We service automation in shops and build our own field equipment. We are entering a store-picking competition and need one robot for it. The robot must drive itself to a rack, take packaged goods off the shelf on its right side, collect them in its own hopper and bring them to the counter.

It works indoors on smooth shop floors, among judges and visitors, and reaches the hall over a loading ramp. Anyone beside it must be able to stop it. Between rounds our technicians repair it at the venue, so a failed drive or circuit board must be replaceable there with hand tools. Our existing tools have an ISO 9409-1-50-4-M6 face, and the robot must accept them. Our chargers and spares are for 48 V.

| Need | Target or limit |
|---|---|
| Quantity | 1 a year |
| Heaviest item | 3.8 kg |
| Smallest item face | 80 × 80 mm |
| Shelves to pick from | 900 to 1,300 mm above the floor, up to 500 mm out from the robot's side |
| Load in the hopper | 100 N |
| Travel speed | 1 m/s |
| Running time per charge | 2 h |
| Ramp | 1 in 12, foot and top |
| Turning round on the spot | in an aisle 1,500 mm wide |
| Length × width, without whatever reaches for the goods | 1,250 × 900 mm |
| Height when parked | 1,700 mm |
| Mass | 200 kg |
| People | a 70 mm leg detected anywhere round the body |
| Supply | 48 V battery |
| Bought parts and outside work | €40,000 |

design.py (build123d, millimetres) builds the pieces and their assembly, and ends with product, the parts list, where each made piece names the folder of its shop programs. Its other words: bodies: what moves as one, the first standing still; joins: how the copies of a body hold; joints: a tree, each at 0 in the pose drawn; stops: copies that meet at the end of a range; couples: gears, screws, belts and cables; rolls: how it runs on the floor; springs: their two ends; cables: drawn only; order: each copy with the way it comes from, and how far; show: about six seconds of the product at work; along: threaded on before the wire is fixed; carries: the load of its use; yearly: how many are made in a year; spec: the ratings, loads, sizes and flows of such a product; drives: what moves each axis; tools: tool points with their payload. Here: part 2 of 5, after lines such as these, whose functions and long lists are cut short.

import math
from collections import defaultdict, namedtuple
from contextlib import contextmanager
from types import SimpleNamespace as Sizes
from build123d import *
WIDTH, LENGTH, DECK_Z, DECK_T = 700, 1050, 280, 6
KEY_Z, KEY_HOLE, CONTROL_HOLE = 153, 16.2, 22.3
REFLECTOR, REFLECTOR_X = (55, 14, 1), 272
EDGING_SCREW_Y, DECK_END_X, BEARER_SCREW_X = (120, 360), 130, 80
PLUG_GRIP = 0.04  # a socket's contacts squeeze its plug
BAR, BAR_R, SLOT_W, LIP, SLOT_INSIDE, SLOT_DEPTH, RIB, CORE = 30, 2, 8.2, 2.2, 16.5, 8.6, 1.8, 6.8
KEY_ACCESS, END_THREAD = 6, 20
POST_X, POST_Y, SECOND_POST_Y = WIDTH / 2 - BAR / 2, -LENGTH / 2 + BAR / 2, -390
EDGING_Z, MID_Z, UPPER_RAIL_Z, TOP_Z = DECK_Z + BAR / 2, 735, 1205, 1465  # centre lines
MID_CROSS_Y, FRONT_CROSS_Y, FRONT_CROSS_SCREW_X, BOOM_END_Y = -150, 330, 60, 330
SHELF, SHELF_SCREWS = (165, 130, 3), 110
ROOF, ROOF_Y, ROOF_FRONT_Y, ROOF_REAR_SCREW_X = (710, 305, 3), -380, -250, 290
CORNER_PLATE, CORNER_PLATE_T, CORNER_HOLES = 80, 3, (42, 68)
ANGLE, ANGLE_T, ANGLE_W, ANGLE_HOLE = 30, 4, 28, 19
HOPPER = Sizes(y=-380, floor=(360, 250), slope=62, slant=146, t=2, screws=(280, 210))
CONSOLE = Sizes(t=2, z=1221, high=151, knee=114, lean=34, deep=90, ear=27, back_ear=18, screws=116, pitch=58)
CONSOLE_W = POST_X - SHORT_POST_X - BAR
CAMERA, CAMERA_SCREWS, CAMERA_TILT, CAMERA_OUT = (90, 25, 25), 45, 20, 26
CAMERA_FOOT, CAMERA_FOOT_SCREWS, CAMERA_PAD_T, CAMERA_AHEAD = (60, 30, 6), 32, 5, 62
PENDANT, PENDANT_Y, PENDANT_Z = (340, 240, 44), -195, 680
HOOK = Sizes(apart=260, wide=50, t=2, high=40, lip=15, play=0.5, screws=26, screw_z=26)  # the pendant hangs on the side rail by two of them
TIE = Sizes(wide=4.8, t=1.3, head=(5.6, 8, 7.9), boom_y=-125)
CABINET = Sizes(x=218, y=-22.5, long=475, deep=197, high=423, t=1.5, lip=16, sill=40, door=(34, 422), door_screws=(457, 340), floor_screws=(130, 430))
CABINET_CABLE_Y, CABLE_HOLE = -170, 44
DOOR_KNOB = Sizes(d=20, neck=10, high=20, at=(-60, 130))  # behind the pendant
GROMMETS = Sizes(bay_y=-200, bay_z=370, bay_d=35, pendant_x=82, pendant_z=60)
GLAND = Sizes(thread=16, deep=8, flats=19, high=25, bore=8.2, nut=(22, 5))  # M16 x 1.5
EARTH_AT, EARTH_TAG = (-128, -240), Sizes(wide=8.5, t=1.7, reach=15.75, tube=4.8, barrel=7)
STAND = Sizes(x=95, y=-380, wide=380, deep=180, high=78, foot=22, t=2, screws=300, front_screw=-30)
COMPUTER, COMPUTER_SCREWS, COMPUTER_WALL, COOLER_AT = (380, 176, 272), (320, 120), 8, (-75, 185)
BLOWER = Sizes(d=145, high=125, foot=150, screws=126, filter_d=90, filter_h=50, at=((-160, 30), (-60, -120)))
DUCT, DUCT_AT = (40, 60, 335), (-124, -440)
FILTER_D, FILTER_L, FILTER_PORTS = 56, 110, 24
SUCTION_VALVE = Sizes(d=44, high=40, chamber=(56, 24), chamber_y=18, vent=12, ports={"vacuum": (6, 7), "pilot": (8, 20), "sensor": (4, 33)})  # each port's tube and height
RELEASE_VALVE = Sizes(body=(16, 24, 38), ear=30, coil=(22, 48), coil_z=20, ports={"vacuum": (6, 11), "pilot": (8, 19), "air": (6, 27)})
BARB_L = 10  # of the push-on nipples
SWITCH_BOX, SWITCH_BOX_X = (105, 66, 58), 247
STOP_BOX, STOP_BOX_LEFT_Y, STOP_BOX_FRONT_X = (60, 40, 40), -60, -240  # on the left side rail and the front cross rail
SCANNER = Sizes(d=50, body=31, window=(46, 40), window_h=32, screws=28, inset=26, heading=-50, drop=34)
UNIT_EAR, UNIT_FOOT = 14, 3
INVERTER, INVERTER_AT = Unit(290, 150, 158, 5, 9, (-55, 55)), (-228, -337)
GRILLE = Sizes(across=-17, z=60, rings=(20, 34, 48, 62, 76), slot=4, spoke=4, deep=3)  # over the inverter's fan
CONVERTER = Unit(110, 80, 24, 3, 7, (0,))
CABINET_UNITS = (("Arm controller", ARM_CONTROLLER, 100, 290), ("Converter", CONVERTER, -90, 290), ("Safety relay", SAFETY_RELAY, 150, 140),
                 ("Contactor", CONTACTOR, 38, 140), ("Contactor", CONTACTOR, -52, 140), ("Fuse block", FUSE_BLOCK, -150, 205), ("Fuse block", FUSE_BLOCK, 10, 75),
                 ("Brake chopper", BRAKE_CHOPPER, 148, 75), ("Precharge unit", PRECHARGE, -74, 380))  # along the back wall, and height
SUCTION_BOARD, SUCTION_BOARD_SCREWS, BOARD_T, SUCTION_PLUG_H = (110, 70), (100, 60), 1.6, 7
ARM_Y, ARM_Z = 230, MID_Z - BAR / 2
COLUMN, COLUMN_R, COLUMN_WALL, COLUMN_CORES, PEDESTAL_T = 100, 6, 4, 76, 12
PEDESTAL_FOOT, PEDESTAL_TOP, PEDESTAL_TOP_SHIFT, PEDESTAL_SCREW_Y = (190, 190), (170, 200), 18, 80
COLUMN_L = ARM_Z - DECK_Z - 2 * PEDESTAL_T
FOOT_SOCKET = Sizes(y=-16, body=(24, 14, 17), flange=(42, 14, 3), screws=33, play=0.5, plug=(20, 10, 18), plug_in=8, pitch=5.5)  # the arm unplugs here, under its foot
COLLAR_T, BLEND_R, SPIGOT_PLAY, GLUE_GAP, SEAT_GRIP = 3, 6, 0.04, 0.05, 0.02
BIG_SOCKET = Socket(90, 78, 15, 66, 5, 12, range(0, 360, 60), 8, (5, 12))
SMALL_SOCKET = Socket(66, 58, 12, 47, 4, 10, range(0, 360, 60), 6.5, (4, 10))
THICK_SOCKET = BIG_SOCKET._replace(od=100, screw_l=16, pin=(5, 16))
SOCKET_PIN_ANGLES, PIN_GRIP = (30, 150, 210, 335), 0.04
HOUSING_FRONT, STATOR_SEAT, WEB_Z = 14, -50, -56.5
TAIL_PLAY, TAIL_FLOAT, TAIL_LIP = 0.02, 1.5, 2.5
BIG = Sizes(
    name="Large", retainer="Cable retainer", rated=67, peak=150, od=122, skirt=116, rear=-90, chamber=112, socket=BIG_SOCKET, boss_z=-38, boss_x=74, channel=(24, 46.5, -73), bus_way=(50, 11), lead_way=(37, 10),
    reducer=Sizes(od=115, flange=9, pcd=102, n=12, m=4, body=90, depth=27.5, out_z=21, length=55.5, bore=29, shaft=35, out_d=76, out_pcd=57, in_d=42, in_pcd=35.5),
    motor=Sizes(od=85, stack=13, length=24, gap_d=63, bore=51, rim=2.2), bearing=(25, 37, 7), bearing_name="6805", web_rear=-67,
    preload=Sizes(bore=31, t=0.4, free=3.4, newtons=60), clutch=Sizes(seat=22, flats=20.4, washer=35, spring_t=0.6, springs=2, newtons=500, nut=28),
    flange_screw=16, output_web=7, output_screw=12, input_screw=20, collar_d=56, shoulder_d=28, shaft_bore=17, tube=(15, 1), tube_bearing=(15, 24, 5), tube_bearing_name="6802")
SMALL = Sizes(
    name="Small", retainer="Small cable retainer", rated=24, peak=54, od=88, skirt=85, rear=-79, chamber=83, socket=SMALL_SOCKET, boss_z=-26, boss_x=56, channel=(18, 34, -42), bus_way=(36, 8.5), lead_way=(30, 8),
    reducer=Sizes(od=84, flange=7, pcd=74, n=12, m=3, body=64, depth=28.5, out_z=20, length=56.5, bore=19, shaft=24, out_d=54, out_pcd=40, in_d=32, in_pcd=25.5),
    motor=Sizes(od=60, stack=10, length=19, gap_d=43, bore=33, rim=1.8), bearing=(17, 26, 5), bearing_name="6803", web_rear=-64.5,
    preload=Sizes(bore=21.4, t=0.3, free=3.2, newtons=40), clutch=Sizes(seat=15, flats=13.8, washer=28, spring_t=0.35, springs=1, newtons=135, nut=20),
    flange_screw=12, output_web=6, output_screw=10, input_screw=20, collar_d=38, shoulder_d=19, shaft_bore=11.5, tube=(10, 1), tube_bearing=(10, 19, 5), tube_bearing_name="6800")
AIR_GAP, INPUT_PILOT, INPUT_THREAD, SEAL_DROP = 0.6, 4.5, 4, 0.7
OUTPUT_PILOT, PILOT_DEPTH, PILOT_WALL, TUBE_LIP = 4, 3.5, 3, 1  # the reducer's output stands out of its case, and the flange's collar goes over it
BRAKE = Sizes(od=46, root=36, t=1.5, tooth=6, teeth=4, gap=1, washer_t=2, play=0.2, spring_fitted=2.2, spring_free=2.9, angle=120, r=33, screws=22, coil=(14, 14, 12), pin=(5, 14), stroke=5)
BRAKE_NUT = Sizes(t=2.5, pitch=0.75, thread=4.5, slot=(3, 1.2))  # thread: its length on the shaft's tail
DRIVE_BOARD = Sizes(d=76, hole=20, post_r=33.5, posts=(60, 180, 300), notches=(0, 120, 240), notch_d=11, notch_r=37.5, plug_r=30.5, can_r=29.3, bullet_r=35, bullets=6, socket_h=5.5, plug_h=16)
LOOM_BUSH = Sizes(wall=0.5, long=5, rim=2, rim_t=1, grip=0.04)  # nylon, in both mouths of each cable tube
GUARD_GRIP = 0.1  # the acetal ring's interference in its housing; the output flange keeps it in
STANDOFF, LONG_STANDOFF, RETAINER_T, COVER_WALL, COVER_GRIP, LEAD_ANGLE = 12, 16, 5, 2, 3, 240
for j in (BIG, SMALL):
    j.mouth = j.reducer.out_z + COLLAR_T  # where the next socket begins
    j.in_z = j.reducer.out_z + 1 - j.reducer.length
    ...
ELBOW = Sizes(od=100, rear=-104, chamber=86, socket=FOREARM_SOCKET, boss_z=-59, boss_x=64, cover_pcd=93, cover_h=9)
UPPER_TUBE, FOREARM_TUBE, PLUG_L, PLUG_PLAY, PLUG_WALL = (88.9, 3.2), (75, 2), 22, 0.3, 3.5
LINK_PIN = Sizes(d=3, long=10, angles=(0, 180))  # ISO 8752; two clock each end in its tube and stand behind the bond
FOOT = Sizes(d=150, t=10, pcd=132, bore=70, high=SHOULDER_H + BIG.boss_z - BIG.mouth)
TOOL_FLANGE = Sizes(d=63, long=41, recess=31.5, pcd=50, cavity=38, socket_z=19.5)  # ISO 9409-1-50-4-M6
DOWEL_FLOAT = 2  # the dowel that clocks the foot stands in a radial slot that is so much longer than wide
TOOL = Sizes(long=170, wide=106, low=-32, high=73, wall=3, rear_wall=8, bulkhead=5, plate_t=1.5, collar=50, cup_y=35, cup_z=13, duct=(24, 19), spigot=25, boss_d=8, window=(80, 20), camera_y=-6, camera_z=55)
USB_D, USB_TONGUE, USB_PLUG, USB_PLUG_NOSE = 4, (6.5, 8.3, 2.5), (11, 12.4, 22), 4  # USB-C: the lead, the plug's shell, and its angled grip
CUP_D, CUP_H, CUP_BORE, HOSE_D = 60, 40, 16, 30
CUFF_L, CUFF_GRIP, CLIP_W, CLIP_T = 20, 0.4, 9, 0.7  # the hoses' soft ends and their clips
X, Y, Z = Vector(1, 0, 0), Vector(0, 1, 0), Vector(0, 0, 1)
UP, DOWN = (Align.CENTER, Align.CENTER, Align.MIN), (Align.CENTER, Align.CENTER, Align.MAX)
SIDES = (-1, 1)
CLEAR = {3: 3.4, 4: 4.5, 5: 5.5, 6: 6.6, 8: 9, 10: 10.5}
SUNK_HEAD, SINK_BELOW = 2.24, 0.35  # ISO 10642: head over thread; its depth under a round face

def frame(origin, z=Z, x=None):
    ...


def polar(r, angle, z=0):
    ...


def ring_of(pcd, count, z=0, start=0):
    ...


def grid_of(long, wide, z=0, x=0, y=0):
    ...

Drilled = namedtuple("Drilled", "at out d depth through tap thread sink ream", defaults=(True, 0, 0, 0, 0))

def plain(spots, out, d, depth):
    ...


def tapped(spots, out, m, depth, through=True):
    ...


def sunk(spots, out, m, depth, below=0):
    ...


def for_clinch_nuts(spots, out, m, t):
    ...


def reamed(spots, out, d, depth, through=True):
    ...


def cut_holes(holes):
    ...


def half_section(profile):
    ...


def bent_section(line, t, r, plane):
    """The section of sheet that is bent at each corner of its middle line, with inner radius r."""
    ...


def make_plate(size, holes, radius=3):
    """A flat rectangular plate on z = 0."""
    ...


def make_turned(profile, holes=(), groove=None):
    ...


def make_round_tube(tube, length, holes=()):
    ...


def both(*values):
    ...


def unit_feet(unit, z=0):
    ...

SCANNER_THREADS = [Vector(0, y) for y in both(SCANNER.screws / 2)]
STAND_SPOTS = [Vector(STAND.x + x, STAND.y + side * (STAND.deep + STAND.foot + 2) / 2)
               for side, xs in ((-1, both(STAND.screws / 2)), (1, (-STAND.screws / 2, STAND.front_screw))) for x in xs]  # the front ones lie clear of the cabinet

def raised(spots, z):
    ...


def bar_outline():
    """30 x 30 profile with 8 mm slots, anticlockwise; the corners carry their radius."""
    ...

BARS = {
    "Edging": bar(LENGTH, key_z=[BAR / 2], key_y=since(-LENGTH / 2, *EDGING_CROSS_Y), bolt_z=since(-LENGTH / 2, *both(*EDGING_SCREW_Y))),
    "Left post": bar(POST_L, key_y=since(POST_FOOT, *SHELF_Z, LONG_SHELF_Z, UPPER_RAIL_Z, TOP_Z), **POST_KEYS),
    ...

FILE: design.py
def make_bar(name):
    length, holes = BARS[name]
    with BuildPart() as rail:
        with BuildSketch(Plane.YZ) as section:
            Polygon(*[p[:2] for p in bar_outline()], align=None)
            fillet([v for v in section.vertices() if min(abs(v.X), abs(v.Y)) > BAR / 2 - 0.1], BAR_R)
            Circle(CORE / 2, mode=Mode.SUBTRACT)
        extrude(amount=length)
        cut_holes([hole._replace(through=True, depth=hole.thread) if hole.tap else hole for hole in holes])
    return rail.part


def make_hammer_nut():
    """Its shoulders lie under the slot's lips at z = 0; the slot runs along x."""
    with BuildPart() as nut:
        for long, high in ((16, -4.2), (7.8, 1.6)):
            with BuildSketch() as plan:
                Rectangle(7.8, long)
                fillet([v for v in plan.vertices() if v.X * v.Y > 0], 3.5)
            extrude(amount=high)
        revolve(half_section([(6, -4.2), (12.4, -4.2), (18, -1.4), (18, 1.6), (6, 1.6)]), Axis.Z, mode=Mode.INTERSECT)
    return nut.part


# An angle has its corner on the x axis, one leg along y and one along z
BRACKET_HOLES = plain([(0, ANGLE_HOLE, ANGLE_T)], Z, CLEAR[6], ANGLE_T) + plain([(0, ANGLE_T, ANGLE_HOLE)], Y, CLEAR[6], ANGLE_T)
LUG_HOLES = plain([(0, BAR / 2, ANGLE_T)], Z, CLEAR[6], ANGLE_T) + plain([(0, ANGLE_T, BAR / 2)], Y, CLEAR[8], ANGLE_T)


def make_angle(holes):
    with BuildPart() as angle:
        with BuildSketch(Plane.YZ):
            Polygon((0, 0), (ANGLE, 0), (ANGLE, ANGLE_T), (ANGLE_T, ANGLE_T), (ANGLE_T, ANGLE), (0, ANGLE), align=None)
        extrude(amount=ANGLE_W / 2, both=True)
        cut_holes(holes)
    return angle.part


CORNER_SPOTS = [Vector(*p, CORNER_PLATE_T) for far in CORNER_HOLES for p in ((far, BAR / 2), (BAR / 2, far))]


def make_corner_plate():
    with BuildPart() as plate:
        with BuildSketch() as outline:
            Polygon((0, 0), (CORNER_PLATE, 0), (CORNER_PLATE, BAR), (BAR, BAR), (BAR, CORNER_PLATE), (0, CORNER_PLATE), align=None)
            fillet(outline.vertices(), 3)
        extrude(amount=CORNER_PLATE_T)
        cut_holes(plain(CORNER_SPOTS, Z, CLEAR[6], CORNER_PLATE_T))
    return plate.part


HOOK_SPOTS = [Vector(x, HOOK.t, HOOK.screw_z) for x in both(HOOK.screws / 2)]


def make_pendant_hook():
    """It lies on the rail, whose outer top edge is the x axis; y runs inward."""
    h, inner = HOOK.t / 2, BAR + HOOK.play + HOOK.t / 2
    with BuildPart() as hook:
        extrude(bent_section([(h, HOOK.high), (h, h), (inner, h), (inner, -HOOK.lip)], HOOK.t, HOOK.t, Plane.YZ), amount=HOOK.wide / 2, both=True)
        cut_holes(plain(HOOK_SPOTS, Y, CLEAR[5], HOOK.t))
    return hook.part


def make_tie():
    """Closed round a post, with its head toward +x."""
    with BuildPart() as tie:
        with BuildSketch():
            RectangleRounded(BAR + 2 * TIE.t, BAR + 2 * TIE.t, BAR_R + TIE.t)
            RectangleRounded(BAR, BAR, BAR_R, mode=Mode.SUBTRACT)
        extrude(amount=TIE.wide / 2, both=True)
        with Locations((BAR / 2, -BAR / 3, 0)):
            Box(*TIE.head, align=(Align.MIN, Align.CENTER, Align.CENTER))
    return tie.part


ROOF_SPOTS = [Vector(x, POST_Y - ROOF_Y) for x in both(ROOF_REAR_SCREW_X)] + [Vector(x, ROOF_FRONT_Y - ROOF_Y) for x in both(POST_X)]
SHELF_SPOTS = [Vector(x, BAR / 2 - SHELF[1] / 2, SHELF[2]) for x in both(SHELF_SCREWS / 2)]
SHELF_LOAD_Y = 22
UPPER_SHELF_HOLES = tapped(grid_of(*SUCTION_BOARD_SCREWS, SHELF[2], y=SHELF_LOAD_Y), Z, 3, SHELF[2])
LOWER_SHELF_HOLES = tapped([p + Y * SHELF_LOAD_Y for p in unit_feet(CONVERTER, SHELF[2])], Z, CONVERTER.screw, SHELF[2])


def make_roof():
    return make_plate(ROOF, plain(raised(ROOF_SPOTS, ROOF[2]), Z, CLEAR[6], ROOF[2]), 5)


def make_shelf(holes):
    return make_plate(SHELF, plain(SHELF_SPOTS, Z, CLEAR[6], SHELF[2]) + holes)


def make_hopper():
    """A floor with four walls folded up; they meet at the corners."""
    t, slope = HOPPER.t, math.radians(HOPPER.slope)
    long, wide = HOPPER.floor[0] / 2, HOPPER.floor[1] / 2
    flare = t * math.sin(slope) + HOPPER.slant * math.cos(slope) - 0.2
    with BuildPart() as hopper:
        Box(*HOPPER.floor, t, align=UP)
        for out, half, far in ((Y, long, wide), (-Y, long, wide), (X, wide, long), (-X, wide, long)):
            edge = out.cross(Z)
            with BuildSketch(Plane(out * far + Z * t / 2, x_dir=edge, z_dir=out)):
                Rectangle(2 * half, t)
            revolve(axis=Axis(out * far + Z * 2 * t, edge), revolution_arc=HOPPER.slope)
            inward = Z * math.cos(slope) - out * math.sin(slope)
            with BuildSketch(Plane(out * far + Z * 2 * t - inward * t, x_dir=edge, z_dir=inward)):
                Polygon((-half, 0), (half, 0), (half + flare, HOPPER.slant), (-half - flare, HOPPER.slant), align=None)
            extrude(amount=-t)
        cut_holes(plain(grid_of(*HOPPER.screws, t), Z, CLEAR[6], t))
    return hopper.part


# ======== Console: the origin lies under its middle, in the posts' rear faces

CONSOLE_OUT = Vector(0, -CONSOLE.knee, CONSOLE.lean).normalized()
CONTROL_SPOTS = [Vector((k - 1.5) * CONSOLE.pitch, CONSOLE.t / 2, CONSOLE.t / 2) + Vector(0, CONSOLE.lean, CONSOLE.knee) * 0.53 + CONSOLE_OUT * CONSOLE.t / 2 for k in range(4)]


def make_console_face():
    c, h = CONSOLE, CONSOLE.t / 2
    line = [(h, h), (h + c.lean, h + c.knee), (h + c.lean, c.high - h), (c.deep - 2.5 * c.t, c.high - h)]
    with BuildPart() as face:
        extrude(bent_section(line, c.t, c.t, Plane.YZ), amount=CONSOLE_W / 2 - c.t, both=True)
        cut_holes(plain(CONTROL_SPOTS, CONSOLE_OUT, CONTROL_HOLE, c.t))
    return face.part


CHEEK_BACK_X = CONSOLE.back_ear - 6
CHEEK_EARS = plain([(-BAR / 2, -CONSOLE.t, z) for z in both(CONSOLE.screws / 2)], -Y, CLEAR[6], CONSOLE.t)
CHEEK_NUTS = for_clinch_nuts([(CHEEK_BACK_X, CONSOLE.deep, z) for z in both(CONSOLE.screws / 2)], Y, 4, CONSOLE.t)


def make_console_cheek():
    """The left one, about its middle height; the right one is the same, upside down."""
    c, h = CONSOLE, CONSOLE.t / 2
    with BuildPart() as cheek:
        extrude(bent_section([(-c.ear, -h), (h, -h), (h, c.deep - h), (c.back_ear, c.deep - h)], c.t, c.t, Plane.XY), amount=c.high / 2, both=True)
        cut_holes(CHEEK_EARS + CHEEK_NUTS)
    return cheek.part


CONSOLE_BACK_SPOTS = grid_of(CONSOLE_W - 2 * CHEEK_BACK_X, CONSOLE.screws, CONSOLE.t)


def make_console_back():
    return make_plate((CONSOLE_W - 2 * CONSOLE.t, CONSOLE.high, CONSOLE.t), plain(CONSOLE_BACK_SPOTS, Z, CLEAR[4], CONSOLE.t))


# ======== Cabinet: the origin lies under its middle, and the door is toward +x

def cabinet_unit(y, z):
    return frame((CABINET.t - CABINET.deep / 2, y, z), X, Y)


CABINET_DOOR_Z = sum(CABINET.door) / 2
CABINET_LIP_SPOTS = [Vector(CABINET.deep / 2, p.X, CABINET_DOOR_Z + p.Y) for p in grid_of(*CABINET.door_screws)]
CABINET_NUTS = (for_clinch_nuts(CABINET_LIP_SPOTS, X, 3, CABINET.t)
                + [hole for _, unit, y, z in CABINET_UNITS for hole in for_clinch_nuts([(cabinet_unit(y, z) * Pos(p)).position for p in unit_feet(unit)], X, unit.screw, CABINET.t)])
BAY_GROMMET = Vector(-CABINET.deep / 2, GROMMETS.bay_y - CABINET.y, GROMMETS.bay_z)
PENDANT_GLAND = Vector(GROMMETS.pendant_x - 6, -CABINET.long / 2, GROMMETS.pendant_z)


def make_cabinet_shell():
    c = CABINET
    x, y, lip = (c.deep - c.t) / 2, (c.long - c.t) / 2, c.long / 2 - c.lip
    with BuildPart() as shell:
        extrude(bent_section([(x, -lip), (x, -y), (-x, -y), (-x, y), (x, y), (x, lip)], c.t, c.t, Plane.XY.offset(c.t)), amount=c.high - 2 * c.t, dir=Z)
        with BuildSketch(Plane((0, 0, c.high - 100), x_dir=X, z_dir=Y)):  # vents in both ends
            with GridLocations(0, 14, 1, 6):
                SlotOverall(100, 6)
        extrude(amount=c.long, both=True, mode=Mode.SUBTRACT)
        cut_holes(CABINET_NUTS + plain([BAY_GROMMET], -X, GROMMETS.bay_d, c.t) + plain([PENDANT_GLAND], -Y, GLAND.thread + 0.3, c.t))
    return shell.part


def make_cabinet_top():
    return make_plate((CABINET.deep, CABINET.long, CABINET.t), [])


def make_cabinet_floor():
    c = CABINET
    return make_plate((c.deep, c.long, c.t), plain(grid_of(*c.floor_screws, c.t), Z, CLEAR[5], c.t) + plain([(0, CABINET_CABLE_Y - c.y, c.t)], Z, CABLE_HOLE + 8, c.t))


def make_cabinet_sill():
    """Closes the side behind the edging"""
    return make_plate((CABINET.long - 2 * CABINET.lip, CABINET.sill, CABINET.t), [], 0.5)


def make_cabinet_door():
    """It begins above the edging and ends under the side rail, so it comes straight out."""
    c = CABINET
    return make_plate((c.long, c.door[1] - c.door[0], c.t), plain(grid_of(*c.door_screws, c.t), Z, CLEAR[3], c.t) + plain([(*DOOR_KNOB.at, c.t)], Z, CLEAR[4], c.t))


def make_door_knob():
    k = DOOR_KNOB
    return make_turned([(4, 0), (k.neck, 0), (k.neck, k.high - 10), (k.d, k.high - 6), (k.d, k.high, 2), (0, k.high), (0, 8), (4, 8)])


def make_gland():
    """Its thread points to -z."""
    g = GLAND
    with BuildPart() as gland:
        revolve(half_section([(g.bore, -g.deep), (g.thread, -g.deep, 0.6), (g.thread, 0), (g.thread - 1, 0), (g.thread - 1, g.high - 6), (g.flats, g.high - 6), (g.flats - 4, g.high), (g.bore, g.high)]), Axis.Z)
        for low, high in ((0, 3.5), (6, g.high - 6)):
            with BuildSketch(Plane.XY.offset(low)):
                RegularPolygon(g.flats / 2, 6, major_radius=False)
                Circle(g.bore / 2, mode=Mode.SUBTRACT)
            extrude(amount=high - low)
    return gland.part


def make_earth_tag():
    """Its wire leaves along +x."""
    t = EARTH_TAG
    with BuildPart() as tag:
        with BuildSketch():
            Circle(t.wide / 2)
            Rectangle(t.reach - t.barrel + 1, t.tube - 0.8, align=(Align.MIN, Align.CENTER))
            Circle(5.3 / 2, mode=Mode.SUBTRACT)
        extrude(amount=t.t)
        with Locations(frame((t.reach, 0, t.tube / 2 + 0.1), -X)):
            Cylinder(t.tube / 2, t.barrel, align=UP)
    return tag.part


def make_grommet(d, t):
    return make_turned([(d - 5, -t - 2), (d + 2, -t - 2), (d + 2, -t), (d, -t), (d, 0), (d + 5, 0), (d + 5, 2, 1), (d - 5, 2)])


def make_computer_stand():
    s, h = STAND, STAND.t / 2
    wall, foot = s.deep / 2 - h, s.deep / 2 + s.foot
    line = [(-foot, h), (-wall, h), (-wall, s.high - h), (wall, s.high - h), (wall, h), (foot, h)]
    with BuildPart() as stand:
        extrude(bent_section(line, s.t, s.t, Plane.YZ), amount=s.wide / 2, both=True)
        cut_holes(plain([p - Vector(s.x, s.y, -s.t) for p in STAND_SPOTS], Z, CLEAR[5], s.t) + plain(grid_of(*COMPUTER_SCREWS, s.high), Z, CLEAR[4], s.t))
    return stand.part


# ======== Pedestal

COLUMN_SPOTS = grid_of(COLUMN_CORES, COLUMN_CORES)
COLUMN_HOLES = tapped(COLUMN_SPOTS, -Z, 8, END_THREAD, through=False) + tapped(raised(COLUMN_SPOTS, COLUMN_L), Z, 8, END_THREAD, through=False)
COLUMN_WAIST = COLUMN_CORES / 2 - 8
COLUMN_HOLLOW = [(a * c - b * s, a * s + b * c) for c, s in ((1, 0), (0, 1), (-1, 0), (0, -1))
                 for a, b in ((COLUMN / 2 - COLUMN_WALL, -COLUMN_WAIST), (COLUMN / 2 - COLUMN_WALL, COLUMN_WAIST), (COLUMN_WAIST + 4, COLUMN_WAIST), (COLUMN_WAIST, COLUMN_WAIST + 4))]


def make_column():
    with BuildPart() as column:
        with BuildSketch():
            RectangleRounded(COLUMN, COLUMN, COLUMN_R)
            Polygon(*COLUMN_HOLLOW, align=None, mode=Mode.SUBTRACT)
            with Locations(*COLUMN_SPOTS):
                Circle(CORE / 2, mode=Mode.SUBTRACT)
        extrude(amount=COLUMN_L)
        cut_holes([hole._replace(through=True, depth=hole.thread) for hole in COLUMN_HOLES])
    return column.part


FOOT_SPOTS, FOOT_DOWELS = ring_of(FOOT.pcd, 4), ring_of(FOOT.pcd, 2, start=20)
PEDESTAL_FOOT_HOLES = sunk(COLUMN_SPOTS, -Z, 8, PEDESTAL_T) + plain(grid_of(2 * BEARER_SCREW_X, 2 * PEDESTAL_SCREW_Y), -Z, CLEAR[6], PEDESTAL_T)
FOOT_SOCKET_SPOTS = [Vector(x, 0) for x in both(FOOT_SOCKET.screws / 2)]
ON_TOP = Vector(0, -PEDESTAL_TOP_SHIFT, PEDESTAL_T)  # where the arm's axis meets the top plate
PEDESTAL_TOP_HOLES = (sunk([p + ON_TOP for p in COLUMN_SPOTS], Z, 8, PEDESTAL_T) + tapped([p + ON_TOP for p in FOOT_SPOTS], Z, 8, PEDESTAL_T)
                      + reamed([p + ON_TOP for p in FOOT_DOWELS], Z, 7.98, PEDESTAL_T)
                      + tapped([Vector(x, FRONT_CROSS_Y - ARM_Y) + ON_TOP for x in both(FRONT_CROSS_SCREW_X)], Z, 6, PEDESTAL_T)
                      + tapped([p + Y * FOOT_SOCKET.y + ON_TOP for p in FOOT_SOCKET_SPOTS], Z, 3, 8, through=False))


def make_pedestal_foot():
    return make_plate((*PEDESTAL_FOOT, PEDESTAL_T), PEDESTAL_FOOT_HOLES + plain([(0, 0, 0)], -Z, CABLE_HOLE, PEDESTAL_T), 8)


def make_pedestal_top():
    f = FOOT_SOCKET
    with BuildPart() as plate:
        add(make_plate((*PEDESTAL_TOP, PEDESTAL_T), PEDESTAL_TOP_HOLES, 8))
        with BuildSketch(Plane(ON_TOP + Y * f.y)):
            RectangleRounded(*(side + 2 * f.play for side in f.body[:2]), 2)
        extrude(amount=-PEDESTAL_T, mode=Mode.SUBTRACT)
    return plate.part


def make_foot_plug(less=0):
    """It goes in below z = 0; the bevels key it."""
    long, wide, high = FOOT_SOCKET.plug
    with BuildPart() as plug:
        with Locations((0, 0, -FOOT_SOCKET.plug_in)):
            Box(long - less, wide - less, high, align=UP)
        chamfer(plug.edges().filter_by(Axis.Z).group_by(Axis.Y)[-1], 2)
    return plug.part


def make_foot_socket():
    """Its flange lies on z = 0."""
    f = FOOT_SOCKET
    with BuildPart() as socket:
        add(make_plate(f.flange, plain(raised(FOOT_SOCKET_SPOTS, f.flange[2]), Z, CLEAR[3], f.flange[2]), 2))
        with BuildSketch():
            RectangleRounded(*f.body[:2], 2)
        extrude(amount=-f.body[2])
        add(make_foot_plug(PLUG_GRIP), mode=Mode.SUBTRACT)
    return socket.part


# ======== Cameras: a bracket stands on a rail's outer face, with x along the rail and y up

def camera_pad(camera):
    """The face that the camera's back lies on; x is the camera's long side."""
    return Pos(CAMERA_AHEAD, camera.rise, CAMERA_OUT) * Rot(-CAMERA_TILT, 0, 0) * Rot(0, 0, 90)


def make_camera_bracket(camera):
    pad = Plane(camera_pad(camera))
    with BuildPart() as bracket:
        with BuildSketch():
            RectangleRounded(*CAMERA_FOOT[:2], 4)
            with GridLocations(CAMERA_FOOT_SCREWS, 0, 2, 1):
                Circle(CLEAR[6] / 2, mode=Mode.SUBTRACT)
        extrude(amount=CAMERA_FOOT[2])
        with BuildSketch(Plane.YZ.offset(CAMERA_FOOT[0] / 2 - 6)):
            Rectangle(CAMERA_FOOT[1] - 2, 16, align=(Align.CENTER, Align.MIN))
        with BuildSketch(Plane(pad.from_local_coords((0, CAMERA[1] / 2 - 3, -1)), x_dir=pad.x_dir, z_dir=X)):
            Rectangle(CAMERA_FOOT[1] - 2, 12, align=(Align.CENTER, Align.MAX))
        loft()
        with BuildSketch(pad):
            RectangleRounded(CAMERA_SCREWS + 14, CAMERA[1], 4)
            with GridLocations(CAMERA_SCREWS, 0, 2, 1):
                Circle(CLEAR[3] / 2, mode=Mode.SUBTRACT)
        extrude(amount=-CAMERA_PAD_T)
    return bracket.part


CAMERA_SOCKET = Vector(-CAMERA[0] / 2, 0, CAMERA[2] / 2)


def make_camera():
    with BuildPart() as camera:
        with BuildSketch():
            RectangleRounded(*CAMERA[:2], 10)
        extrude(amount=CAMERA[2])
        with Locations(*[(x, 0, CAMERA[2]) for x in (-32, -17, 5, 32)]):
            Cylinder(5, 1, align=DOWN, mode=Mode.SUBTRACT)  # lenses and projector
        with GridLocations(CAMERA_SCREWS, 0, 2, 1):
            Cylinder(1.5, 4, align=UP, mode=Mode.SUBTRACT)
        with Locations(CAMERA_SOCKET):
            Box(USB_TONGUE[0], *(side - PLUG_GRIP for side in USB_TONGUE[1:]), align=(Align.MIN, Align.CENTER, Align.CENTER), mode=Mode.SUBTRACT)
    return camera.part


def make_usb_plug():
    """Its shell points to +x from the camera's end, and its lead leaves toward -z."""
    with BuildPart() as plug:
        with Locations((0, 0, USB_PLUG_NOSE)):
            Box(*USB_PLUG, align=(Align.MAX, Align.CENTER, Align.MAX))
        fillet(plug.edges().filter_by(Axis.Z), 2)
        Box(*USB_TONGUE, align=(Align.MIN, Align.CENTER, Align.CENTER))
    return plug.part


# ======== Bought units of the bay and the panels

def make_unit(unit):
    """A boxed unit on z = 0, with an ear at each end and its terminals along -y."""
    with BuildPart() as box:
        with BuildSketch():
            RectangleRounded(unit.long + 2 * UNIT_EAR, unit.wide, 3)
        extrude(amount=UNIT_FOOT)
        Box(unit.long, unit.wide, unit.high, align=UP)
        with Locations((0, -unit.wide / 2, unit.high)):
            Box(0.7 * unit.long, 16, 8, align=DOWN, mode=Mode.SUBTRACT)  # terminal shelf
        if unit.fins:
            with Locations((0, 6, unit.high)):
                with GridLocations(0, (unit.wide - 20) / unit.fins, 1, unit.fins):
                    Box(unit.long, 4, 6, align=DOWN, mode=Mode.SUBTRACT)
        cut_holes(plain(unit_feet(unit, UNIT_FOOT), Z, CLEAR[unit.screw], UNIT_FOOT))
    return box.part


def make_inverter():
    g = GRILLE
    with BuildPart() as inverter:
        add(make_unit(INVERTER))
        with BuildSketch(Plane((-INVERTER.long / 2, g.across, g.z), x_dir=Y, z_dir=-X)):
            for d in g.rings[::-1]:
                Circle(d / 2)
                Circle(d / 2 - g.slot, mode=Mode.SUBTRACT)
            for turn in both(45):
                Rectangle(2 * g.rings[-1], g.spoke, turn, mode=Mode.SUBTRACT)
        extrude(amount=-g.deep, mode=Mode.SUBTRACT)
    return inverter.part


MAIN_BOARD_Y = COMPUTER[1] / 2 - 2  # the inside of the case's back wall
MAIN_BOARD_SPOTS = [Vector(x, MAIN_BOARD_Y, z) for x in both(160) for z in (30, 230)]
COOLER_SPOTS = [Vector(COOLER_AT[0] + x, MAIN_BOARD_Y, COOLER_AT[1]) for x in both(38)]
SUPPLY_SPOTS = [Vector(112 + x, 0, COMPUTER[2] - COMPUTER_WALL) for x in both(50)]


def make_computer_case():
    """Open toward -y."""
    long, deep, high = COMPUTER
    with BuildPart() as case:
        Box(*COMPUTER, align=UP)
        with Locations((0, -2, COMPUTER_WALL)):
            Box(long - 2 * COMPUTER_WALL, deep, high - 2 * COMPUTER_WALL, align=UP, mode=Mode.SUBTRACT)
        cut_holes(plain(grid_of(*COMPUTER_SCREWS), -Z, 4, COMPUTER_WALL) + plain(MAIN_BOARD_SPOTS + COOLER_SPOTS, -Y, CLEAR[4], 2) + plain(SUPPLY_SPOTS, -Z, CLEAR[4], COMPUTER_WALL))
    return case.part


def make_computer_cards():
    with BuildPart() as cards:
        with Locations((0, MAIN_BOARD_Y, 12)):
            Box(350, 8, 240, align=(Align.CENTER, Align.MAX, Align.MIN))  # main board on its tray
        with Locations((-45, 15, 62), (-45, 15, 105)):
            Box(260, 130, 30)  # graphics and capture cards
        with Locations((135, 15, 75)):
            Box(70, 130, 90)  # drive cage
        cut_holes(plain(MAIN_BOARD_SPOTS, Y, 4, 8) + plain(COOLER_SPOTS, Y, CLEAR[4], 8))
    return cards.part


def make_computer_supply():
    long, _, high = COMPUTER
    with BuildPart() as supply:
        with Locations((long / 2 - COMPUTER_WALL - 1, MAIN_BOARD_Y - 12, high - COMPUTER_WALL)):
            Box(138, 146, 125, align=(Align.MAX, Align.MAX, Align.MAX))
        cut_holes(plain(SUPPLY_SPOTS, Z, 4, 8))
    return supply.part


def make_cooler():
    with BuildPart() as cooler:
        with Locations((COOLER_AT[0], MAIN_BOARD_Y - 8, COOLER_AT[1])):
            Box(110, 140, 85, align=(Align.CENTER, Align.MAX, Align.CENTER))
        with Locations((COOLER_AT[0], MAIN_BOARD_Y - 148, COOLER_AT[1])):
            with GridLocations(10, 0, 10, 1):
                Box(4, 120, 85, mode=Mode.SUBTRACT)  # between the fins
        cut_holes(plain([p - Y * 8 for p in COOLER_SPOTS], Y, 4, 8))
    return cooler.part


BLOWER_INLET = BLOWER.high + BLOWER.filter_h
SUCTION_VALVES_AT = [Pos(*at, DECK_Z + BLOWER_INLET + TOOL.spigot) for at in BLOWER.at]


def make_blower():
    b = BLOWER
    with BuildPart() as blower:
        with BuildSketch():
            RectangleRounded(b.foot, b.foot, 10)
            with GridLocations(b.screws, b.screws, 2, 2):
                Circle(CLEAR[5] / 2, mode=Mode.SUBTRACT)
        extrude(amount=UNIT_FOOT)
        revolve(half_section([(0, 0), (110, 0), (110, 65), (b.d, 65, 6), (b.d, b.high, 8), (b.filter_d, b.high), (b.filter_d, BLOWER_INLET, 4), (TOOL.duct[0], BLOWER_INLET),
                              (TOOL.duct[0], BLOWER_INLET + TOOL.spigot, 1), (TOOL.duct[1], BLOWER_INLET + TOOL.spigot), (TOOL.duct[1], 95), (0, 95)]), Axis.Z)
        with Locations(frame((0, 0, 95), Y)):  # exhaust
            Cylinder(20, b.d / 2 + 12, align=UP)
            Cylinder(16, b.d / 2 + 12, align=UP, mode=Mode.SUBTRACT)
    return blower.part


def make_barb(tube, root=2):
    """A nipple on z = 0 for a tube of that size, with a wall of 1; its root sinks into what carries it."""
    neck = tube - 2
    return make_turned([(neck - 1, -root), (tube, -root), (tube, 2), (neck, 2), (neck, BARB_L - 4), (neck + 0.8, BARB_L - 4), (neck - 0.4, BARB_L), (neck - 1, BARB_L)])


def make_suction_valve():
    """Its sleeve goes over the blower's spigot, below z = 0. The vent looks toward +x, the diaphragm's chamber toward +y and the ports toward -y."""
    v, (od, bore) = SUCTION_VALVE, TOOL.duct
    sleeve, seat, top = HOSE_D - CUFF_GRIP, od - PLUG_GRIP, v.high + TOOL.spigot
    vent = frame((v.d / 2 + v.vent, 0, v.high / 2), X)
    with BuildPart() as valve:
        with Locations(vent):
            Cylinder(od / 2, v.d / 2 + v.vent, align=DOWN)
        with Locations(frame((0, v.chamber_y, v.high / 2), Y)):
            Cylinder(v.chamber[0] / 2, v.chamber[1], align=UP)
        revolve(half_section([(0, 0), (seat, 0), (seat, -CUFF_L), (sleeve, -CUFF_L), (sleeve, 0), (v.d, 0, 1), (v.d, v.high, 1), (od, v.high), (od, top, 1), (0, top)]), Axis.Z)
        Cylinder(bore / 2, top, align=UP, mode=Mode.SUBTRACT)
        with Locations(vent):
            Cylinder(bore / 2, v.vent, align=DOWN, mode=Mode.SUBTRACT)  # down to the poppet
        for name, (tube, z) in v.ports.items():
            with Locations(frame((0, -v.d / 2, z), -Y)):
                add(make_barb(tube))
                if name != "pilot":
                    Cylinder((tube - 3) / 2, v.d / 2, align=DOWN, mode=Mode.SUBTRACT)
    return valve.part


def make_duct():
    wide, deep, high = DUCT
    with BuildPart() as duct:
        Box(wide, deep + 2 * UNIT_EAR, UNIT_FOOT, align=UP)
        Box(*DUCT, align=UP)
        with Locations((0, 0, UNIT_FOOT)):
            Box(wide - 4, deep - 4, high, align=UP, mode=Mode.SUBTRACT)
        with Locations(*[(0, 0, z) for z in range(50, high, 50)]):
            Box(wide, deep - 20, 14, mode=Mode.SUBTRACT)
        cut_holes(plain([(0, y, UNIT_FOOT) for y in both((deep + UNIT_EAR) / 2)], Z, CLEAR[5], UNIT_FOOT))
    return duct.part


FILTER_NIPPLES = [Vector(FILTER_D / 2 + 20 + x, FILTER_L - 40, -8) for x in both(FILTER_PORTS / 2)]


def make_filter():
    """Air filter of the release valves: its ear lies on z = 0, and its bowl along y."""
    with BuildPart() as bowl:
        with Locations((8, 0, 0)):
            Box(40, 24, 4, align=UP)
        with Locations(frame((FILTER_D / 2 + 20, -40, -8), Y)):
            Cylinder(FILTER_D / 2, FILTER_L, align=UP)
        fillet(bowl.faces().sort_by(Axis.Y)[0].edges(), 8)
        with Locations(*[frame(p, Y) for p in FILTER_NIPPLES]):
            add(make_barb(RELEASE_VALVE.ports["air"][0]))
        Cylinder(CLEAR[6] / 2, 4, align=UP, mode=Mode.SUBTRACT)
    return bowl.part

def make_valve():
    """Its ear lies at the origin, under the three ports; the coil is toward -x."""
    v = RELEASE_VALVE
    with BuildPart() as valve:
        with Locations((10, 0, 0)):
            Box(v.ear + 10, 20, 4, align=(Align.MAX, Align.CENTER, Align.MIN))
        with Locations((-v.ear, 0, 0)):
            Box(*v.body, align=UP)
        with Locations(frame((-v.ear - v.body[0] / 2, 0, v.coil_z), -X)):
            Cylinder(v.coil[0] / 2, v.coil[1], align=UP)
        for tube, z in v.ports.values():
            with Locations(frame((v.body[0] / 2 - v.ear, 0, z), X)):
                add(make_barb(tube))
        Cylinder(CLEAR[6] / 2, 4, align=UP, mode=Mode.SUBTRACT)
    return valve.part


def make_switch_box():
    """Hangs from z = 0, with its sockets toward +y."""
    long, deep, high = SWITCH_BOX
    with BuildPart() as box:
        Box(long + 2 * UNIT_EAR, 24, 4, align=DOWN)
        with Locations((0, deep / 2 - BAR / 2, 0)):
            Box(*SWITCH_BOX, align=DOWN)
        with Locations((0, deep - BAR / 2, -high / 2)):
            with GridLocations(18, 0, 5, 1):
                Box(13, 20, 12, mode=Mode.SUBTRACT)
        cut_holes(plain([(x, 0, 0) for x in both((long + UNIT_EAR) / 2)], Z, CLEAR[6], 4))
    return box.part


def make_stop_box():
    """Stands on z = 0, with its head on top; its leads come in from -y."""
    with BuildPart() as box:
        Box(STOP_BOX[0] + 2 * UNIT_EAR, 24, 4, align=UP)
        Box(*STOP_BOX, align=UP)
        cut_holes(plain([(x, 0, 4) for x in both((STOP_BOX[0] + UNIT_EAR) / 2)], Z, CLEAR[6], 4))
    return box.part


def make_scanner():
    """Hangs from z = 0; the middle of its field lies toward +x."""
    s = SCANNER
    with BuildPart() as scanner:
        Cylinder(s.d / 2, s.body, align=DOWN)
        with Locations((0, 0, -s.body)):
            Cone(s.window[1] / 2, s.window[0] / 2, s.window_h, align=DOWN)
        with Locations(*SCANNER_THREADS):
            Cylinder(1.5, 6, align=DOWN, mode=Mode.SUBTRACT)
    return scanner.part


PENDANT_THREADS = [Vector(x + p.X, MID_Z + BAR / 2 + p.Z - PENDANT_Z) for x in both(HOOK.apart / 2) for p in HOOK_SPOTS]
PENDANT_STOP, PENDANT_SCREEN, PANE_ROOM = Vector(PENDANT[0] / 2 - 32, 20, PENDANT[2]), (250, 190), 1.2


def make_pendant():
    """Its back lies on z = 0; x runs forward and y up."""
    with BuildPart() as pendant:
        with BuildSketch():
            RectangleRounded(*PENDANT[:2], 20)
        extrude(amount=PENDANT[2])
        fillet(pendant.faces().sort_by(Axis.Z)[-1].edges(), 4)
        with Locations((-24, 0, PENDANT[2])):
            Box(*(size + 2 * PANE_ROOM for size in PENDANT_SCREEN), 2, align=DOWN, mode=Mode.SUBTRACT)
        with Locations(*[(-PENDANT[0] / 2, y, 12) for y in (-90, -30, 30, 90)]):
            Box(4, 4, 24, mode=Mode.SUBTRACT)  # notches of the back shell
        with BuildSketch(Plane((-70, PENDANT[1] / 2, 16), x_dir=X, z_dir=Y)):  # the hollow in its top edge
            SlotOverall(130, 16)
        extrude(amount=-8, mode=Mode.SUBTRACT)
        with Locations(*PENDANT_THREADS):
            Cylinder(2.5, 8, align=UP, mode=Mode.SUBTRACT)
    return pendant.part


def make_pendant_screen():
    with BuildPart() as screen:
        with Locations((-24, 0, PENDANT[2] - 2)):
            Box(*PENDANT_SCREEN, 1.5, align=UP)
    return screen.part


def make_mushroom():
    """40 mm stop head on z = 0."""
    with BuildPart() as head:
        revolve(half_section([(0, 0), (29, 0), (29, 9), (22, 9), (22, 16), (40, 16, 1), (40, 28), (0, 28)]), Axis.Z)
        fillet(head.faces().sort_by(Axis.Z)[-1].edges(), 6)
    return head.part


# A panel device: its thread, how far that reaches, its bezel, and what stands on the bezel
Device = namedtuple("Device", "thread deep bezel high top")
STOP_BUTTON, RESET_BUTTON = Device(22, 20, 29, 2, "mushroom"), Device(22, 20, 29, 8, "button")
KEY_SWITCH, SELECTOR = Device(22, 20, 29, 9, "grip"), Device(22, 20, 29, 9, "grip")
ISOLATOR, CHARGE_SOCKET = Device(22, 20, 70, 4, "grip"), Device(22, 20, 44, 4, "button")
SONAR, SKIRT_KEY = Device(18, 16, 56, 2, "button"), Device(16, 18, 22, 3, "button")


def make_device(device):
    """The panel's face is z = 0."""
    with BuildPart() as head:
        revolve(half_section([(0, -device.deep), (device.thread, -device.deep, 0.8), (device.thread, 0), (device.bezel, 0), (device.bezel, device.high, 1), (0, device.high)]), Axis.Z)
        with Locations((0, 0, device.high)):
            if device.top == "mushroom":
                add(make_mushroom())
            elif device.top == "grip":
                Box(6, 0.7 * device.bezel, 9, align=UP)
            else:
                Cylinder(device.bezel * 0.37, 1.5, align=UP)
    return head.part


def make_sonar():
    with BuildPart() as sonar:
        add(make_device(SONAR))
        with Locations(*ring_of(SONAR.bezel - 8, 4, SONAR.high, 45)):
            Cone(2.6, 1.8, 1.5, align=UP)  # the heads of the flange's screws
    return sonar.part


CONTACT_BLOCK, POWER_BLOCK = (30, 38, 30), (48, 48, 30)


def make_contact_block(size):
    """Its fixing ring bears on the back of the panel at z = 0."""
    with BuildPart() as block:
        Cylinder(15, 10, align=DOWN)
        with Locations((0, 0, -10)):
            Box(*size, align=DOWN)
        Cylinder(11, 20, align=DOWN, mode=Mode.SUBTRACT)
    return block.part


def make_reflector():
    return make_plate(REFLECTOR, [], 1)


def make_suction_board():
    return make_plate((*SUCTION_BOARD, BOARD_T), plain(grid_of(*SUCTION_BOARD_SCREWS, BOARD_T), Z, 3.2, BOARD_T), 2)


# ======== Arm. A socket's z runs into it from its mouth

def socket_screws(s, mouth=Location()):
    """Countersunk holes round a socket."""
    return [hole for a in s.angles
            for hole in sunk([(mouth * Pos(polar(s.od / 2, a, s.ring))).position], direction(mouth, polar(1, a)), s.screw, (s.od - s.bore) / 2 + 1, SINK_BELOW)]


def socket_pins(s, mouth=Location()):
    """Socket and spigot are drilled in one jig. A pin is driven on into the hollow to part them."""
    return [hole for a in SOCKET_PIN_ANGLES for hole in plain([(mouth * Pos(polar(s.od / 2, a, s.ring))).position], direction(mouth, polar(1, a)), s.pin[0], (s.od - s.bore) / 2 + 1)]


def socket_holes(s, mouth=Location()):
    return socket_screws(s, mouth) + socket_pins(s, mouth)


def spigot_holes(s, z):
    wall = (s.bore - s.inside) / 2 + 0.5
    return ([hole for a in s.angles for hole in tapped([polar(s.bore / 2, a, z + s.ring)], polar(1, a), s.screw, wall)]
            + [hole for a in SOCKET_PIN_ANGLES for hole in plain([polar(s.bore / 2, a, z + s.ring)], polar(1, a), s.pin[0], wall)])


def direction(where, way):
    return (where * Pos(way)).position - where.position


def spigot(s, z):
    """Its corners in a lathe profile, from the shoulder round to the bore."""
    d, end = s.bore - SPIGOT_PLAY, z + s.deep - 1
    return [(d, z), (d, end, 0.5), (s.inside, end, 0.5)]


def side_socket(j):
    return frame((j.boss_x, 0, j.boss_z), -X, Y)


def socket_room(s):
    return [(0, 0), (s.bore + 1.2, 0), (s.bore, 0.6), (s.bore, s.deep), (0, s.deep)]


def make_tee(j, front):
    """The outside of a housing: a barrel, and the side socket blended into it."""
    with BuildPart() as tee:
        with Locations((0, 0, front)):
            Cylinder(j.od / 2, front - j.rear, align=DOWN, rotation=(0, 0, 180))
        with Locations(frame((0, 0, j.boss_z), X, Z)):
            Cylinder(j.socket.od / 2, j.boss_x, align=UP)
        fillet([e for e in tee.edges() if e.geom_type not in (GeomType.LINE, GeomType.CIRCLE)], BLEND_R)
        revolve(side_socket(j) * half_section(socket_room(j.socket)), Axis((0, 0, j.boss_z), X), mode=Mode.SUBTRACT)
    return tee.part


def housing_bores(j):
    """From the front: (diameter, floor) of the skirt, the reducer's seat, the stator's seat, the room of its windings, the tail bearing's seat and its lip."""
    r, m = j.reducer, j.motor
    return [(j.skirt, 0), (r.body + 0.02, -r.depth - 1), (m.od + GLUE_GAP, STATOR_SEAT), (m.od - 2 * m.rim + 2, WEB_Z), (j.bearing[1] + TAIL_PLAY, j.tail_floor), (j.bearing[1] - 2 * TAIL_LIP, j.web_rear)]


def brake_spots(z):
    return [polar(BRAKE.r, BRAKE.angle, z) + polar(side * BRAKE.screws / 2, BRAKE.angle + 90) for side in SIDES]


def post_spots(z):
    return [polar(DRIVE_BOARD.post_r, a, z) for a in DRIVE_BOARD.posts]


def front_holes(j):
    r = j.reducer
    return tapped(ring_of(r.pcd, r.n, 0, 180 / r.n), Z, r.m, j.flange_screw - r.flange + 1.5, through=False)


def rear_holes(j):
    web = WEB_Z - j.web_rear
    threads = tapped(post_spots(j.web_rear) + brake_spots(j.web_rear), -Z, 3, web if j is BIG else 7.5, through=j is BIG)
    ways = [(j.lead_way, LEAD_ANGLE, web + 1)] + ([(j.bus_way, 0, channel_ends(j)[1] - j.web_rear)] if j is SMALL else [])
    return threads + [Drilled(polar(r, angle, j.web_rear), -Z, d, depth, False) for (r, d), angle, depth in ways]


def channel_ends(j):
    """The cable channel in the side socket's floor: the z of its two round ends."""
    return j.boss_z - (4 if j is BIG else 0), j.channel[2] + j.channel[0] / 2


def make_housing(j):
    bores = housing_bores(j)
    room = [(0, HOUSING_FRONT), (j.skirt + 1, HOUSING_FRONT), (j.skirt, HOUSING_FRONT - 0.5), (j.skirt, 0)]
    for k, (d, floor) in enumerate(bores[1:], 1):
        top = bores[k - 1][1]
        room += [(d + 1, top), (d, top - 0.5), (d, floor)] if k in (1, 2, 4) else [(d, top), (d, floor)]
    room += [(j.chamber, j.web_rear), (j.chamber, j.rear + 0.5), (j.chamber + 1, j.rear), (0, j.rear)]
    near, far = channel_ends(j)
    with BuildPart() as housing:
        add(make_tee(j, HOUSING_FRONT))
        revolve(half_section(room), Axis.Z, mode=Mode.SUBTRACT)
        with BuildSketch(Plane((j.channel[1], 0, (near + far) / 2), x_dir=Z, z_dir=X)):
            SlotCenterToCenter(near - far, j.channel[0])
        extrude(amount=j.boss_x - j.channel[1], mode=Mode.SUBTRACT)
        cut_holes(front_holes(j) + rear_holes(j) + socket_holes(j.socket, side_socket(j)))
    return housing.part


ELBOW_MOUTH = frame((0, 0, 0), -Z, X) * Rot(0, 0, 30)
ELBOW_STEP, ELBOW_WAY = -THICK_SOCKET.deep - 2, 44
ELBOW_THREADS = tapped(ring_of(ELBOW.cover_pcd, 3, ELBOW.rear, 60), -Z, 3, 7.5, through=False)


def make_elbow():
    """Takes the third joint's spigot at z = 0, and the forearm in its side socket."""
    s = THICK_SOCKET
    room = [(0, 0), (s.bore + 1.2, 0), (s.bore, -0.6), (s.bore, ELBOW_STEP), (ELBOW.chamber, ELBOW_STEP), (ELBOW.chamber, ELBOW.rear + 0.5), (ELBOW.chamber + 1, ELBOW.rear), (0, ELBOW.rear)]
    with BuildPart() as elbow:
        add(make_tee(ELBOW, 0))
        revolve(half_section(room), Axis.Z, mode=Mode.SUBTRACT)
        with Locations(side_socket(ELBOW)):
            Cylinder(ELBOW_WAY / 2, ELBOW.boss_x, align=UP, mode=Mode.SUBTRACT)
        cut_holes(ELBOW_THREADS + socket_holes(s, ELBOW_MOUTH) + socket_holes(ELBOW.socket, side_socket(ELBOW)))
    return elbow.part


def make_cover(od, chamber, high, screws, post_z=None):
    """A crowned cap on z = 0, with a lip in the housing and three sunk screws, on posts or in its rim."""
    lip, inside, top = chamber - 3.6, od - 2 * COVER_WALL, high - COVER_WALL
    with BuildPart() as cover:
        Cylinder(od / 2, high, align=UP)
        fillet(cover.faces().sort_by(Axis.Z)[-1].edges(), 6)
        with Locations((0, 0, -2)):
            Cylinder(chamber / 2 - 0.3, 2, align=UP)
        wall = [(lip, COVER_WALL), (inside, 2 * COVER_WALL), (inside, top, 3)] if post_z else [(lip, top)]
        revolve(half_section([(0, -2), (lip, -2), *wall, (0, top)]), Axis.Z, mode=Mode.SUBTRACT)
        with Locations(*raised(screws, post_z or 0)):
            if post_z:
                Cylinder(4.5, high - post_z - COVER_WALL / 2, align=UP)
            Cylinder(CLEAR[3] / 2, high, align=UP, mode=Mode.SUBTRACT)
            with Locations((0, 0, COVER_GRIP)):
                Cylinder(3.1 if post_z else 4.2, high, align=UP, mode=Mode.SUBTRACT)
    return cover.part


def make_joint_cover(j):
    return make_cover(j.od, j.chamber, j.rear - j.cover_z, post_spots(0), j.rear - j.retainer_z + RETAINER_T)


def make_elbow_cover():
    return make_cover(ELBOW.od, ELBOW.chamber, ELBOW.cover_h, ring_of(ELBOW.cover_pcd, 3, 0, 60))


def output_profile(j):
    """From the middle outward: the cable tube's lip and seat, the room of the input shaft, the pilot's collar, the seal's face and the spigot."""
    r, s = j.reducer, j.socket
    mouth, seat, pilot = j.tube[0] - 2 * j.tube[1], j.tube[0] + SPIGOT_PLAY, r.out_d + 0.03
    relief, collar, under, web = r.out_z + 1.5, r.out_z - PILOT_DEPTH, r.out_z - SEAL_DROP, r.out_z + j.output_web
    return [(mouth, web - TUBE_LIP), (seat, web - TUBE_LIP), (seat, relief, 0.3), (r.shaft + 3, relief), (r.shaft + 3, r.out_z), (pilot, r.out_z), (pilot, collar, 0.5),
            (r.out_d + 2 * PILOT_WALL, collar, 0.3), (r.out_d + 2 * PILOT_WALL, under), (j.od, under, 0.3), (j.od, j.mouth, 2), *spigot(s, j.mouth), (s.inside, web), (mouth, web, 0.6)]


def output_spots(j, z):
    return ring_of(j.reducer.out_pcd, j.reducer.n, z, 180 / j.reducer.n)


def output_holes(j):
    return plain(output_spots(j, j.reducer.out_z + j.output_web), Z, CLEAR[j.reducer.m], j.output_web) + spigot_holes(j.socket, j.mouth)


def make_output_flange(j):
    return make_turned(output_profile(j), output_holes(j))


def guard_profile(j):
    top, low, bore = j.reducer.out_z - SEAL_DROP - 0.3, HOUSING_FRONT - 3, j.skirt - 4
    return [(bore, low), (j.skirt + GUARD_GRIP, low, 0.5), (j.skirt + GUARD_GRIP, HOUSING_FRONT), (j.od, HOUSING_FRONT), (j.od, top, 0.3), (bore, top)]


def make_guard_ring(j):
    return make_turned(guard_profile(j))


def shaft_profile(j):
    r, front = j.reducer, j.in_z + INPUT_PILOT
    seat, journal, tail = j.motor.bore - 0.03, j.bearing[0] + 0.01, j.clutch.seat - 0.03
    return [(j.shaft_bore, j.tail_end), (tail, j.tail_end, 0.3), (tail, j.clutch_z), (journal, j.clutch_z, 0.3), (journal, WEB_Z), (j.shoulder_d, WEB_Z),
            (j.shoulder_d, j.hub_end), (seat, j.hub_end, 0.3), (seat, j.rotor_z), (j.collar_d, j.rotor_z), (j.collar_d, front, 0.3), (r.in_d + 0.02, front, 0.5),
            (r.in_d + 0.02, j.in_z), (j.shaft_bore, j.in_z)]


def shaft_holes(j):
    return plain(ring_of(j.reducer.in_pcd, 6, j.hub_end), -Z, 3.2, j.in_z - j.hub_end)


def make_rotor_shaft(j):
    c = j.clutch
    with BuildPart() as shaft:
        add(make_turned(shaft_profile(j), shaft_holes(j)))
        with Locations(*[(0, y, j.clutch_z) for y in both((c.flats + c.seat) / 2)]):
            Box(c.seat, c.seat, j.clutch_z - j.tail_end, align=DOWN, mode=Mode.SUBTRACT)
    return shaft.part


def make_brake_wheel(j):
    with BuildPart() as wheel:
        with BuildSketch() as star:
            with PolarLocations(0, BRAKE.teeth):
                Rectangle(BRAKE.od / 2, BRAKE.tooth, align=(Align.MIN, Align.CENTER))
            Circle(BRAKE.root / 2)
            fillet([v for v in star.vertices() if Vector(v).length < BRAKE.root / 2 + 0.1], 1)
            Circle((j.clutch.seat + BRAKE.play) / 2, mode=Mode.SUBTRACT)
        extrude(amount=BRAKE.t)
    return wheel.part


def make_brake_washer(j):
    c = j.clutch
    with BuildPart() as washer:
        with BuildSketch(mode=Mode.PRIVATE) as bore:
            Circle((c.seat + BRAKE.play) / 2)
            Rectangle(c.washer, c.flats + BRAKE.play, mode=Mode.INTERSECT)
        with BuildSketch():
            Circle(c.washer / 2)
            add(bore.sketch, mode=Mode.SUBTRACT)
        extrude(amount=BRAKE.washer_t)
    return washer.part


def make_wave_washer(bore, od, t, high, split=False):
    """Three waves about z = 0."""
    rims = [Edge.make_spline([polar(d / 2, a, (high - t) / 2 * math.cos(math.radians(3 * a)) - t / 2) for a in range(0, 360, 10)], periodic=not split) for d in (bore, od)]
    with BuildPart() as spring:
        extrude(Face.make_surface_from_curves(*rims), amount=t, dir=Z)
    return spring.part


def nested(j):
    """What the other wave washers of a brake add to the height of one."""
    return (j.clutch.springs - 1) * j.clutch.spring_t


def make_brake_spring(j):
    """Drawn free."""
    c = j.clutch
    return make_wave_washer(c.seat + 0.5, c.washer - 1, c.spring_t, BRAKE.spring_free - nested(j))


def make_preload_washer(j):
    """It is split, and clings in the bearing's seat while the rotor goes in; drawn a little higher and wider than it sits."""
    p = j.preload
    return make_wave_washer(p.bore, j.bearing[1] + TAIL_PLAY + PIN_GRIP, p.t, TAIL_FLOAT + 0.4, split=True)


def make_brake_nut(j):
    c, (wide, deep) = j.clutch, BRAKE_NUT.slot
    with BuildPart() as nut:
        with BuildSketch():
            Circle(c.nut / 2)
            Circle(c.seat / 2, mode=Mode.SUBTRACT)
            with PolarLocations(c.nut / 2, 4):
                Rectangle(2 * deep, wide, mode=Mode.SUBTRACT)
        extrude(amount=BRAKE_NUT.t)
    return nut.part


def make_cable_tube(j):
    """It stands on the lip of the output flange, and its tail runs in the retainer's bearing."""
    return make_round_tube(j.tube, j.reducer.out_z + j.output_web - TUBE_LIP - j.tube_end)


def make_loom_bush(j):
    """Its rim stands on z = 0."""
    b, seat = LOOM_BUSH, j.tube[0] - 2 * j.tube[1]
    bore, shank, rim = seat - 2 * b.wall, seat + b.grip, seat + 2 * b.rim
    return make_turned([(bore, -b.long), (shank, -b.long, 0.3), (shank, 0), (rim, 0), (rim, b.rim_t, 0.3), (bore, b.rim_t, 0.6)])


def retainer_holes(j):
    seat = j.tube_bearing[1] - SEAT_GRIP / 2  # a thin ring
    return [reamed([(0, 0, RETAINER_T)], Z, seat, RETAINER_T)[0]._replace(sink=seat + 0.6)] + plain(post_spots(RETAINER_T), Z, CLEAR[3], RETAINER_T)


def make_retainer(j):
    with BuildPart() as spider:
        with BuildSketch():
            Circle(j.tube_bearing[1] / 2 + 4)
            with PolarLocations(DRIVE_BOARD.post_r / 2, 3, DRIVE_BOARD.posts[0]):
                SlotCenterToCenter(DRIVE_BOARD.post_r, 9)
        extrude(amount=RETAINER_T)
        cut_holes(retainer_holes(j))
    return spider.part


def make_drive_board():
    """Its parts stand on top, which looks toward the cover."""
    b = DRIVE_BOARD
    with BuildPart() as board:
        with BuildSketch():
            Circle(b.d / 2)
            Circle(b.hole / 2, mode=Mode.SUBTRACT)
            with Locations(*[polar(b.notch_r, a) for a in b.notches]):
                Circle(b.notch_d / 2, mode=Mode.SUBTRACT)
        extrude(amount=BOARD_T)
        cut_holes(plain(post_spots(BOARD_T), Z, 3.2, BOARD_T))
    return board.part


def plug_d(end):
    return end.tube[0] - 2 * end.tube[1] - PLUG_PLAY


def link_end_profile(end):
    s, od, plug, back = end.socket, end.tube[0], plug_d(end), -end.cone - PLUG_L
    outside = [(od, -end.cone), (od, -end.cone + 4), (s.od, 0)] if od > s.od else [(s.od, -end.cone, 0.3), (s.od, 0, 0.3)]
    return [(plug - 2 * PLUG_WALL, back), (plug, back, 1), (plug, -end.cone), *outside, *spigot(s, 0), (s.inside, -3), (plug - 2 * PLUG_WALL, -end.cone - 5)]


def pin_holes(d, z, wall):
    return [hole for a in LINK_PIN.angles for hole in plain([polar(d / 2, a, z)], polar(1, a), LINK_PIN.d, wall + 0.5)]


def link_end_holes(end):
    """The pins' holes are drilled in one jig with the spigot's threads, which so lie true to those of the link's other end."""
    return spigot_holes(end.socket, 0) + pin_holes(plug_d(end), -end.cone - PLUG_L / 2, PLUG_WALL)


def make_link_end(end):
    return make_turned(link_end_profile(end), link_end_holes(end))


def link_tube_holes(tube, length):
    return [hole for z in (PLUG_L / 2, length - PLUG_L / 2) for hole in pin_holes(tube[0], z, tube[1])]


def make_link_tube(tube, length):
    return make_round_tube(tube, length, link_tube_holes(tube, length))


def make_spring_pin(d, long, grip=0):
    """ISO 8752, as driven; it runs down from z = 0."""
    bore = 0.6 * d
    with BuildPart() as pin:
        revolve(half_section([(bore, -long), (d + grip, -long, 0.3), (d + grip, 0, 0.3), (bore, 0)]), Axis.Z, revolution_arc=345)
    return pin.part


FOOT_PROFILE = [(FOOT.bore, 0, 0.5), (FOOT.d, 0, 0.5), (FOOT.d, FOOT.t, 1.5), (BIG_SOCKET.od + 12, FOOT.t), (BIG_SOCKET.od, FOOT.t + 12), (BIG_SOCKET.od, FOOT.high, 0.5),
                (BIG_SOCKET.bore, FOOT.high, 0.6), (BIG_SOCKET.bore, FOOT.high - BIG_SOCKET.deep), (FOOT.bore, FOOT.high - BIG_SOCKET.deep)]
FOOT_MOUTH = frame((0, 0, FOOT.high), -Z, X)
FOOT_SLOT = Sizes(at=FOOT_DOWELS[1], wide=8.03, deep=FOOT.t)
FOOT_HOLES = plain(raised(FOOT_SPOTS, FOOT.t), Z, CLEAR[8], FOOT.t) + reamed(raised(FOOT_DOWELS[:1], FOOT.t), Z, FOOT_SLOT.wide, FOOT.t) + socket_holes(BIG_SOCKET, FOOT_MOUTH)

TOOL_FLANGE_PROFILE = [(SMALL_SOCKET.bore, 0, 0.6), (SMALL_SOCKET.od, 0, 0.3), (SMALL_SOCKET.od, SMALL_SOCKET.deep), (TOOL_FLANGE.d, SMALL_SOCKET.deep + 1.5), (TOOL_FLANGE.d, TOOL_FLANGE.long, 1),
                       (TOOL_FLANGE.recess, TOOL_FLANGE.long, 0.6), (TOOL_FLANGE.recess, TOOL_FLANGE.long - 10), (TOOL_FLANGE.cavity, TOOL_FLANGE.long - 14),
                       (TOOL_FLANGE.cavity, SMALL_SOCKET.deep), (SMALL_SOCKET.bore, SMALL_SOCKET.deep)]
TOOL_DOWEL = polar(TOOL_FLANGE.pcd / 2, 90)
TOOL_PLUG, TOOL_PLUG_DEEP = Vector(TOOL_FLANGE.d / 2, 0, TOOL_FLANGE.socket_z), (TOOL_FLANGE.d - TOOL_FLANGE.cavity) / 2
TOOL_FLANGE_HOLES = (tapped(ring_of(TOOL_FLANGE.pcd, 4, TOOL_FLANGE.long, 45), Z, 6, 10, through=False)
                     + reamed(raised([TOOL_DOWEL], TOOL_FLANGE.long), Z, 6.03, 7, through=False) + socket_holes(SMALL_SOCKET)
                     + tapped([TOOL_PLUG], X, 8, TOOL_PLUG_DEEP + 0.5))


def make_clocked(profile, holes, slot):
    """A turned piece whose flange seats at z = 0 and has a radial slot for a dowel."""
    with BuildPart() as piece:
        add(make_turned(profile, holes))
        with BuildSketch(Plane(slot.at, x_dir=slot.at, z_dir=Z)):
            SlotCenterToCenter(DOWEL_FLOAT, slot.wide)
        extrude(amount=slot.deep, mode=Mode.SUBTRACT)
    return piece.part


def make_arm_foot():
    return make_clocked(FOOT_PROFILE, FOOT_HOLES, FOOT_SLOT)


def make_tool_flange():
    return make_turned(TOOL_FLANGE_PROFILE, TOOL_FLANGE_HOLES)


# ======== Bought parts of the joints

def make_reducer_case(j):
    r = j.reducer
    return make_turned([(r.shaft + 0.2, -r.depth), (r.body, -r.depth, 0.8), (r.body, 0), (r.od, 0), (r.od, r.flange), (r.body, r.flange), (r.body, r.out_z - OUTPUT_PILOT, 0.3),
                        (r.out_d + 0.2, r.out_z - OUTPUT_PILOT), (r.out_d + 0.2, 2), (r.shaft + 0.2, 2)], plain(ring_of(r.pcd, r.n, r.flange, 180 / r.n), Z, r.m + 0.5, r.flange))
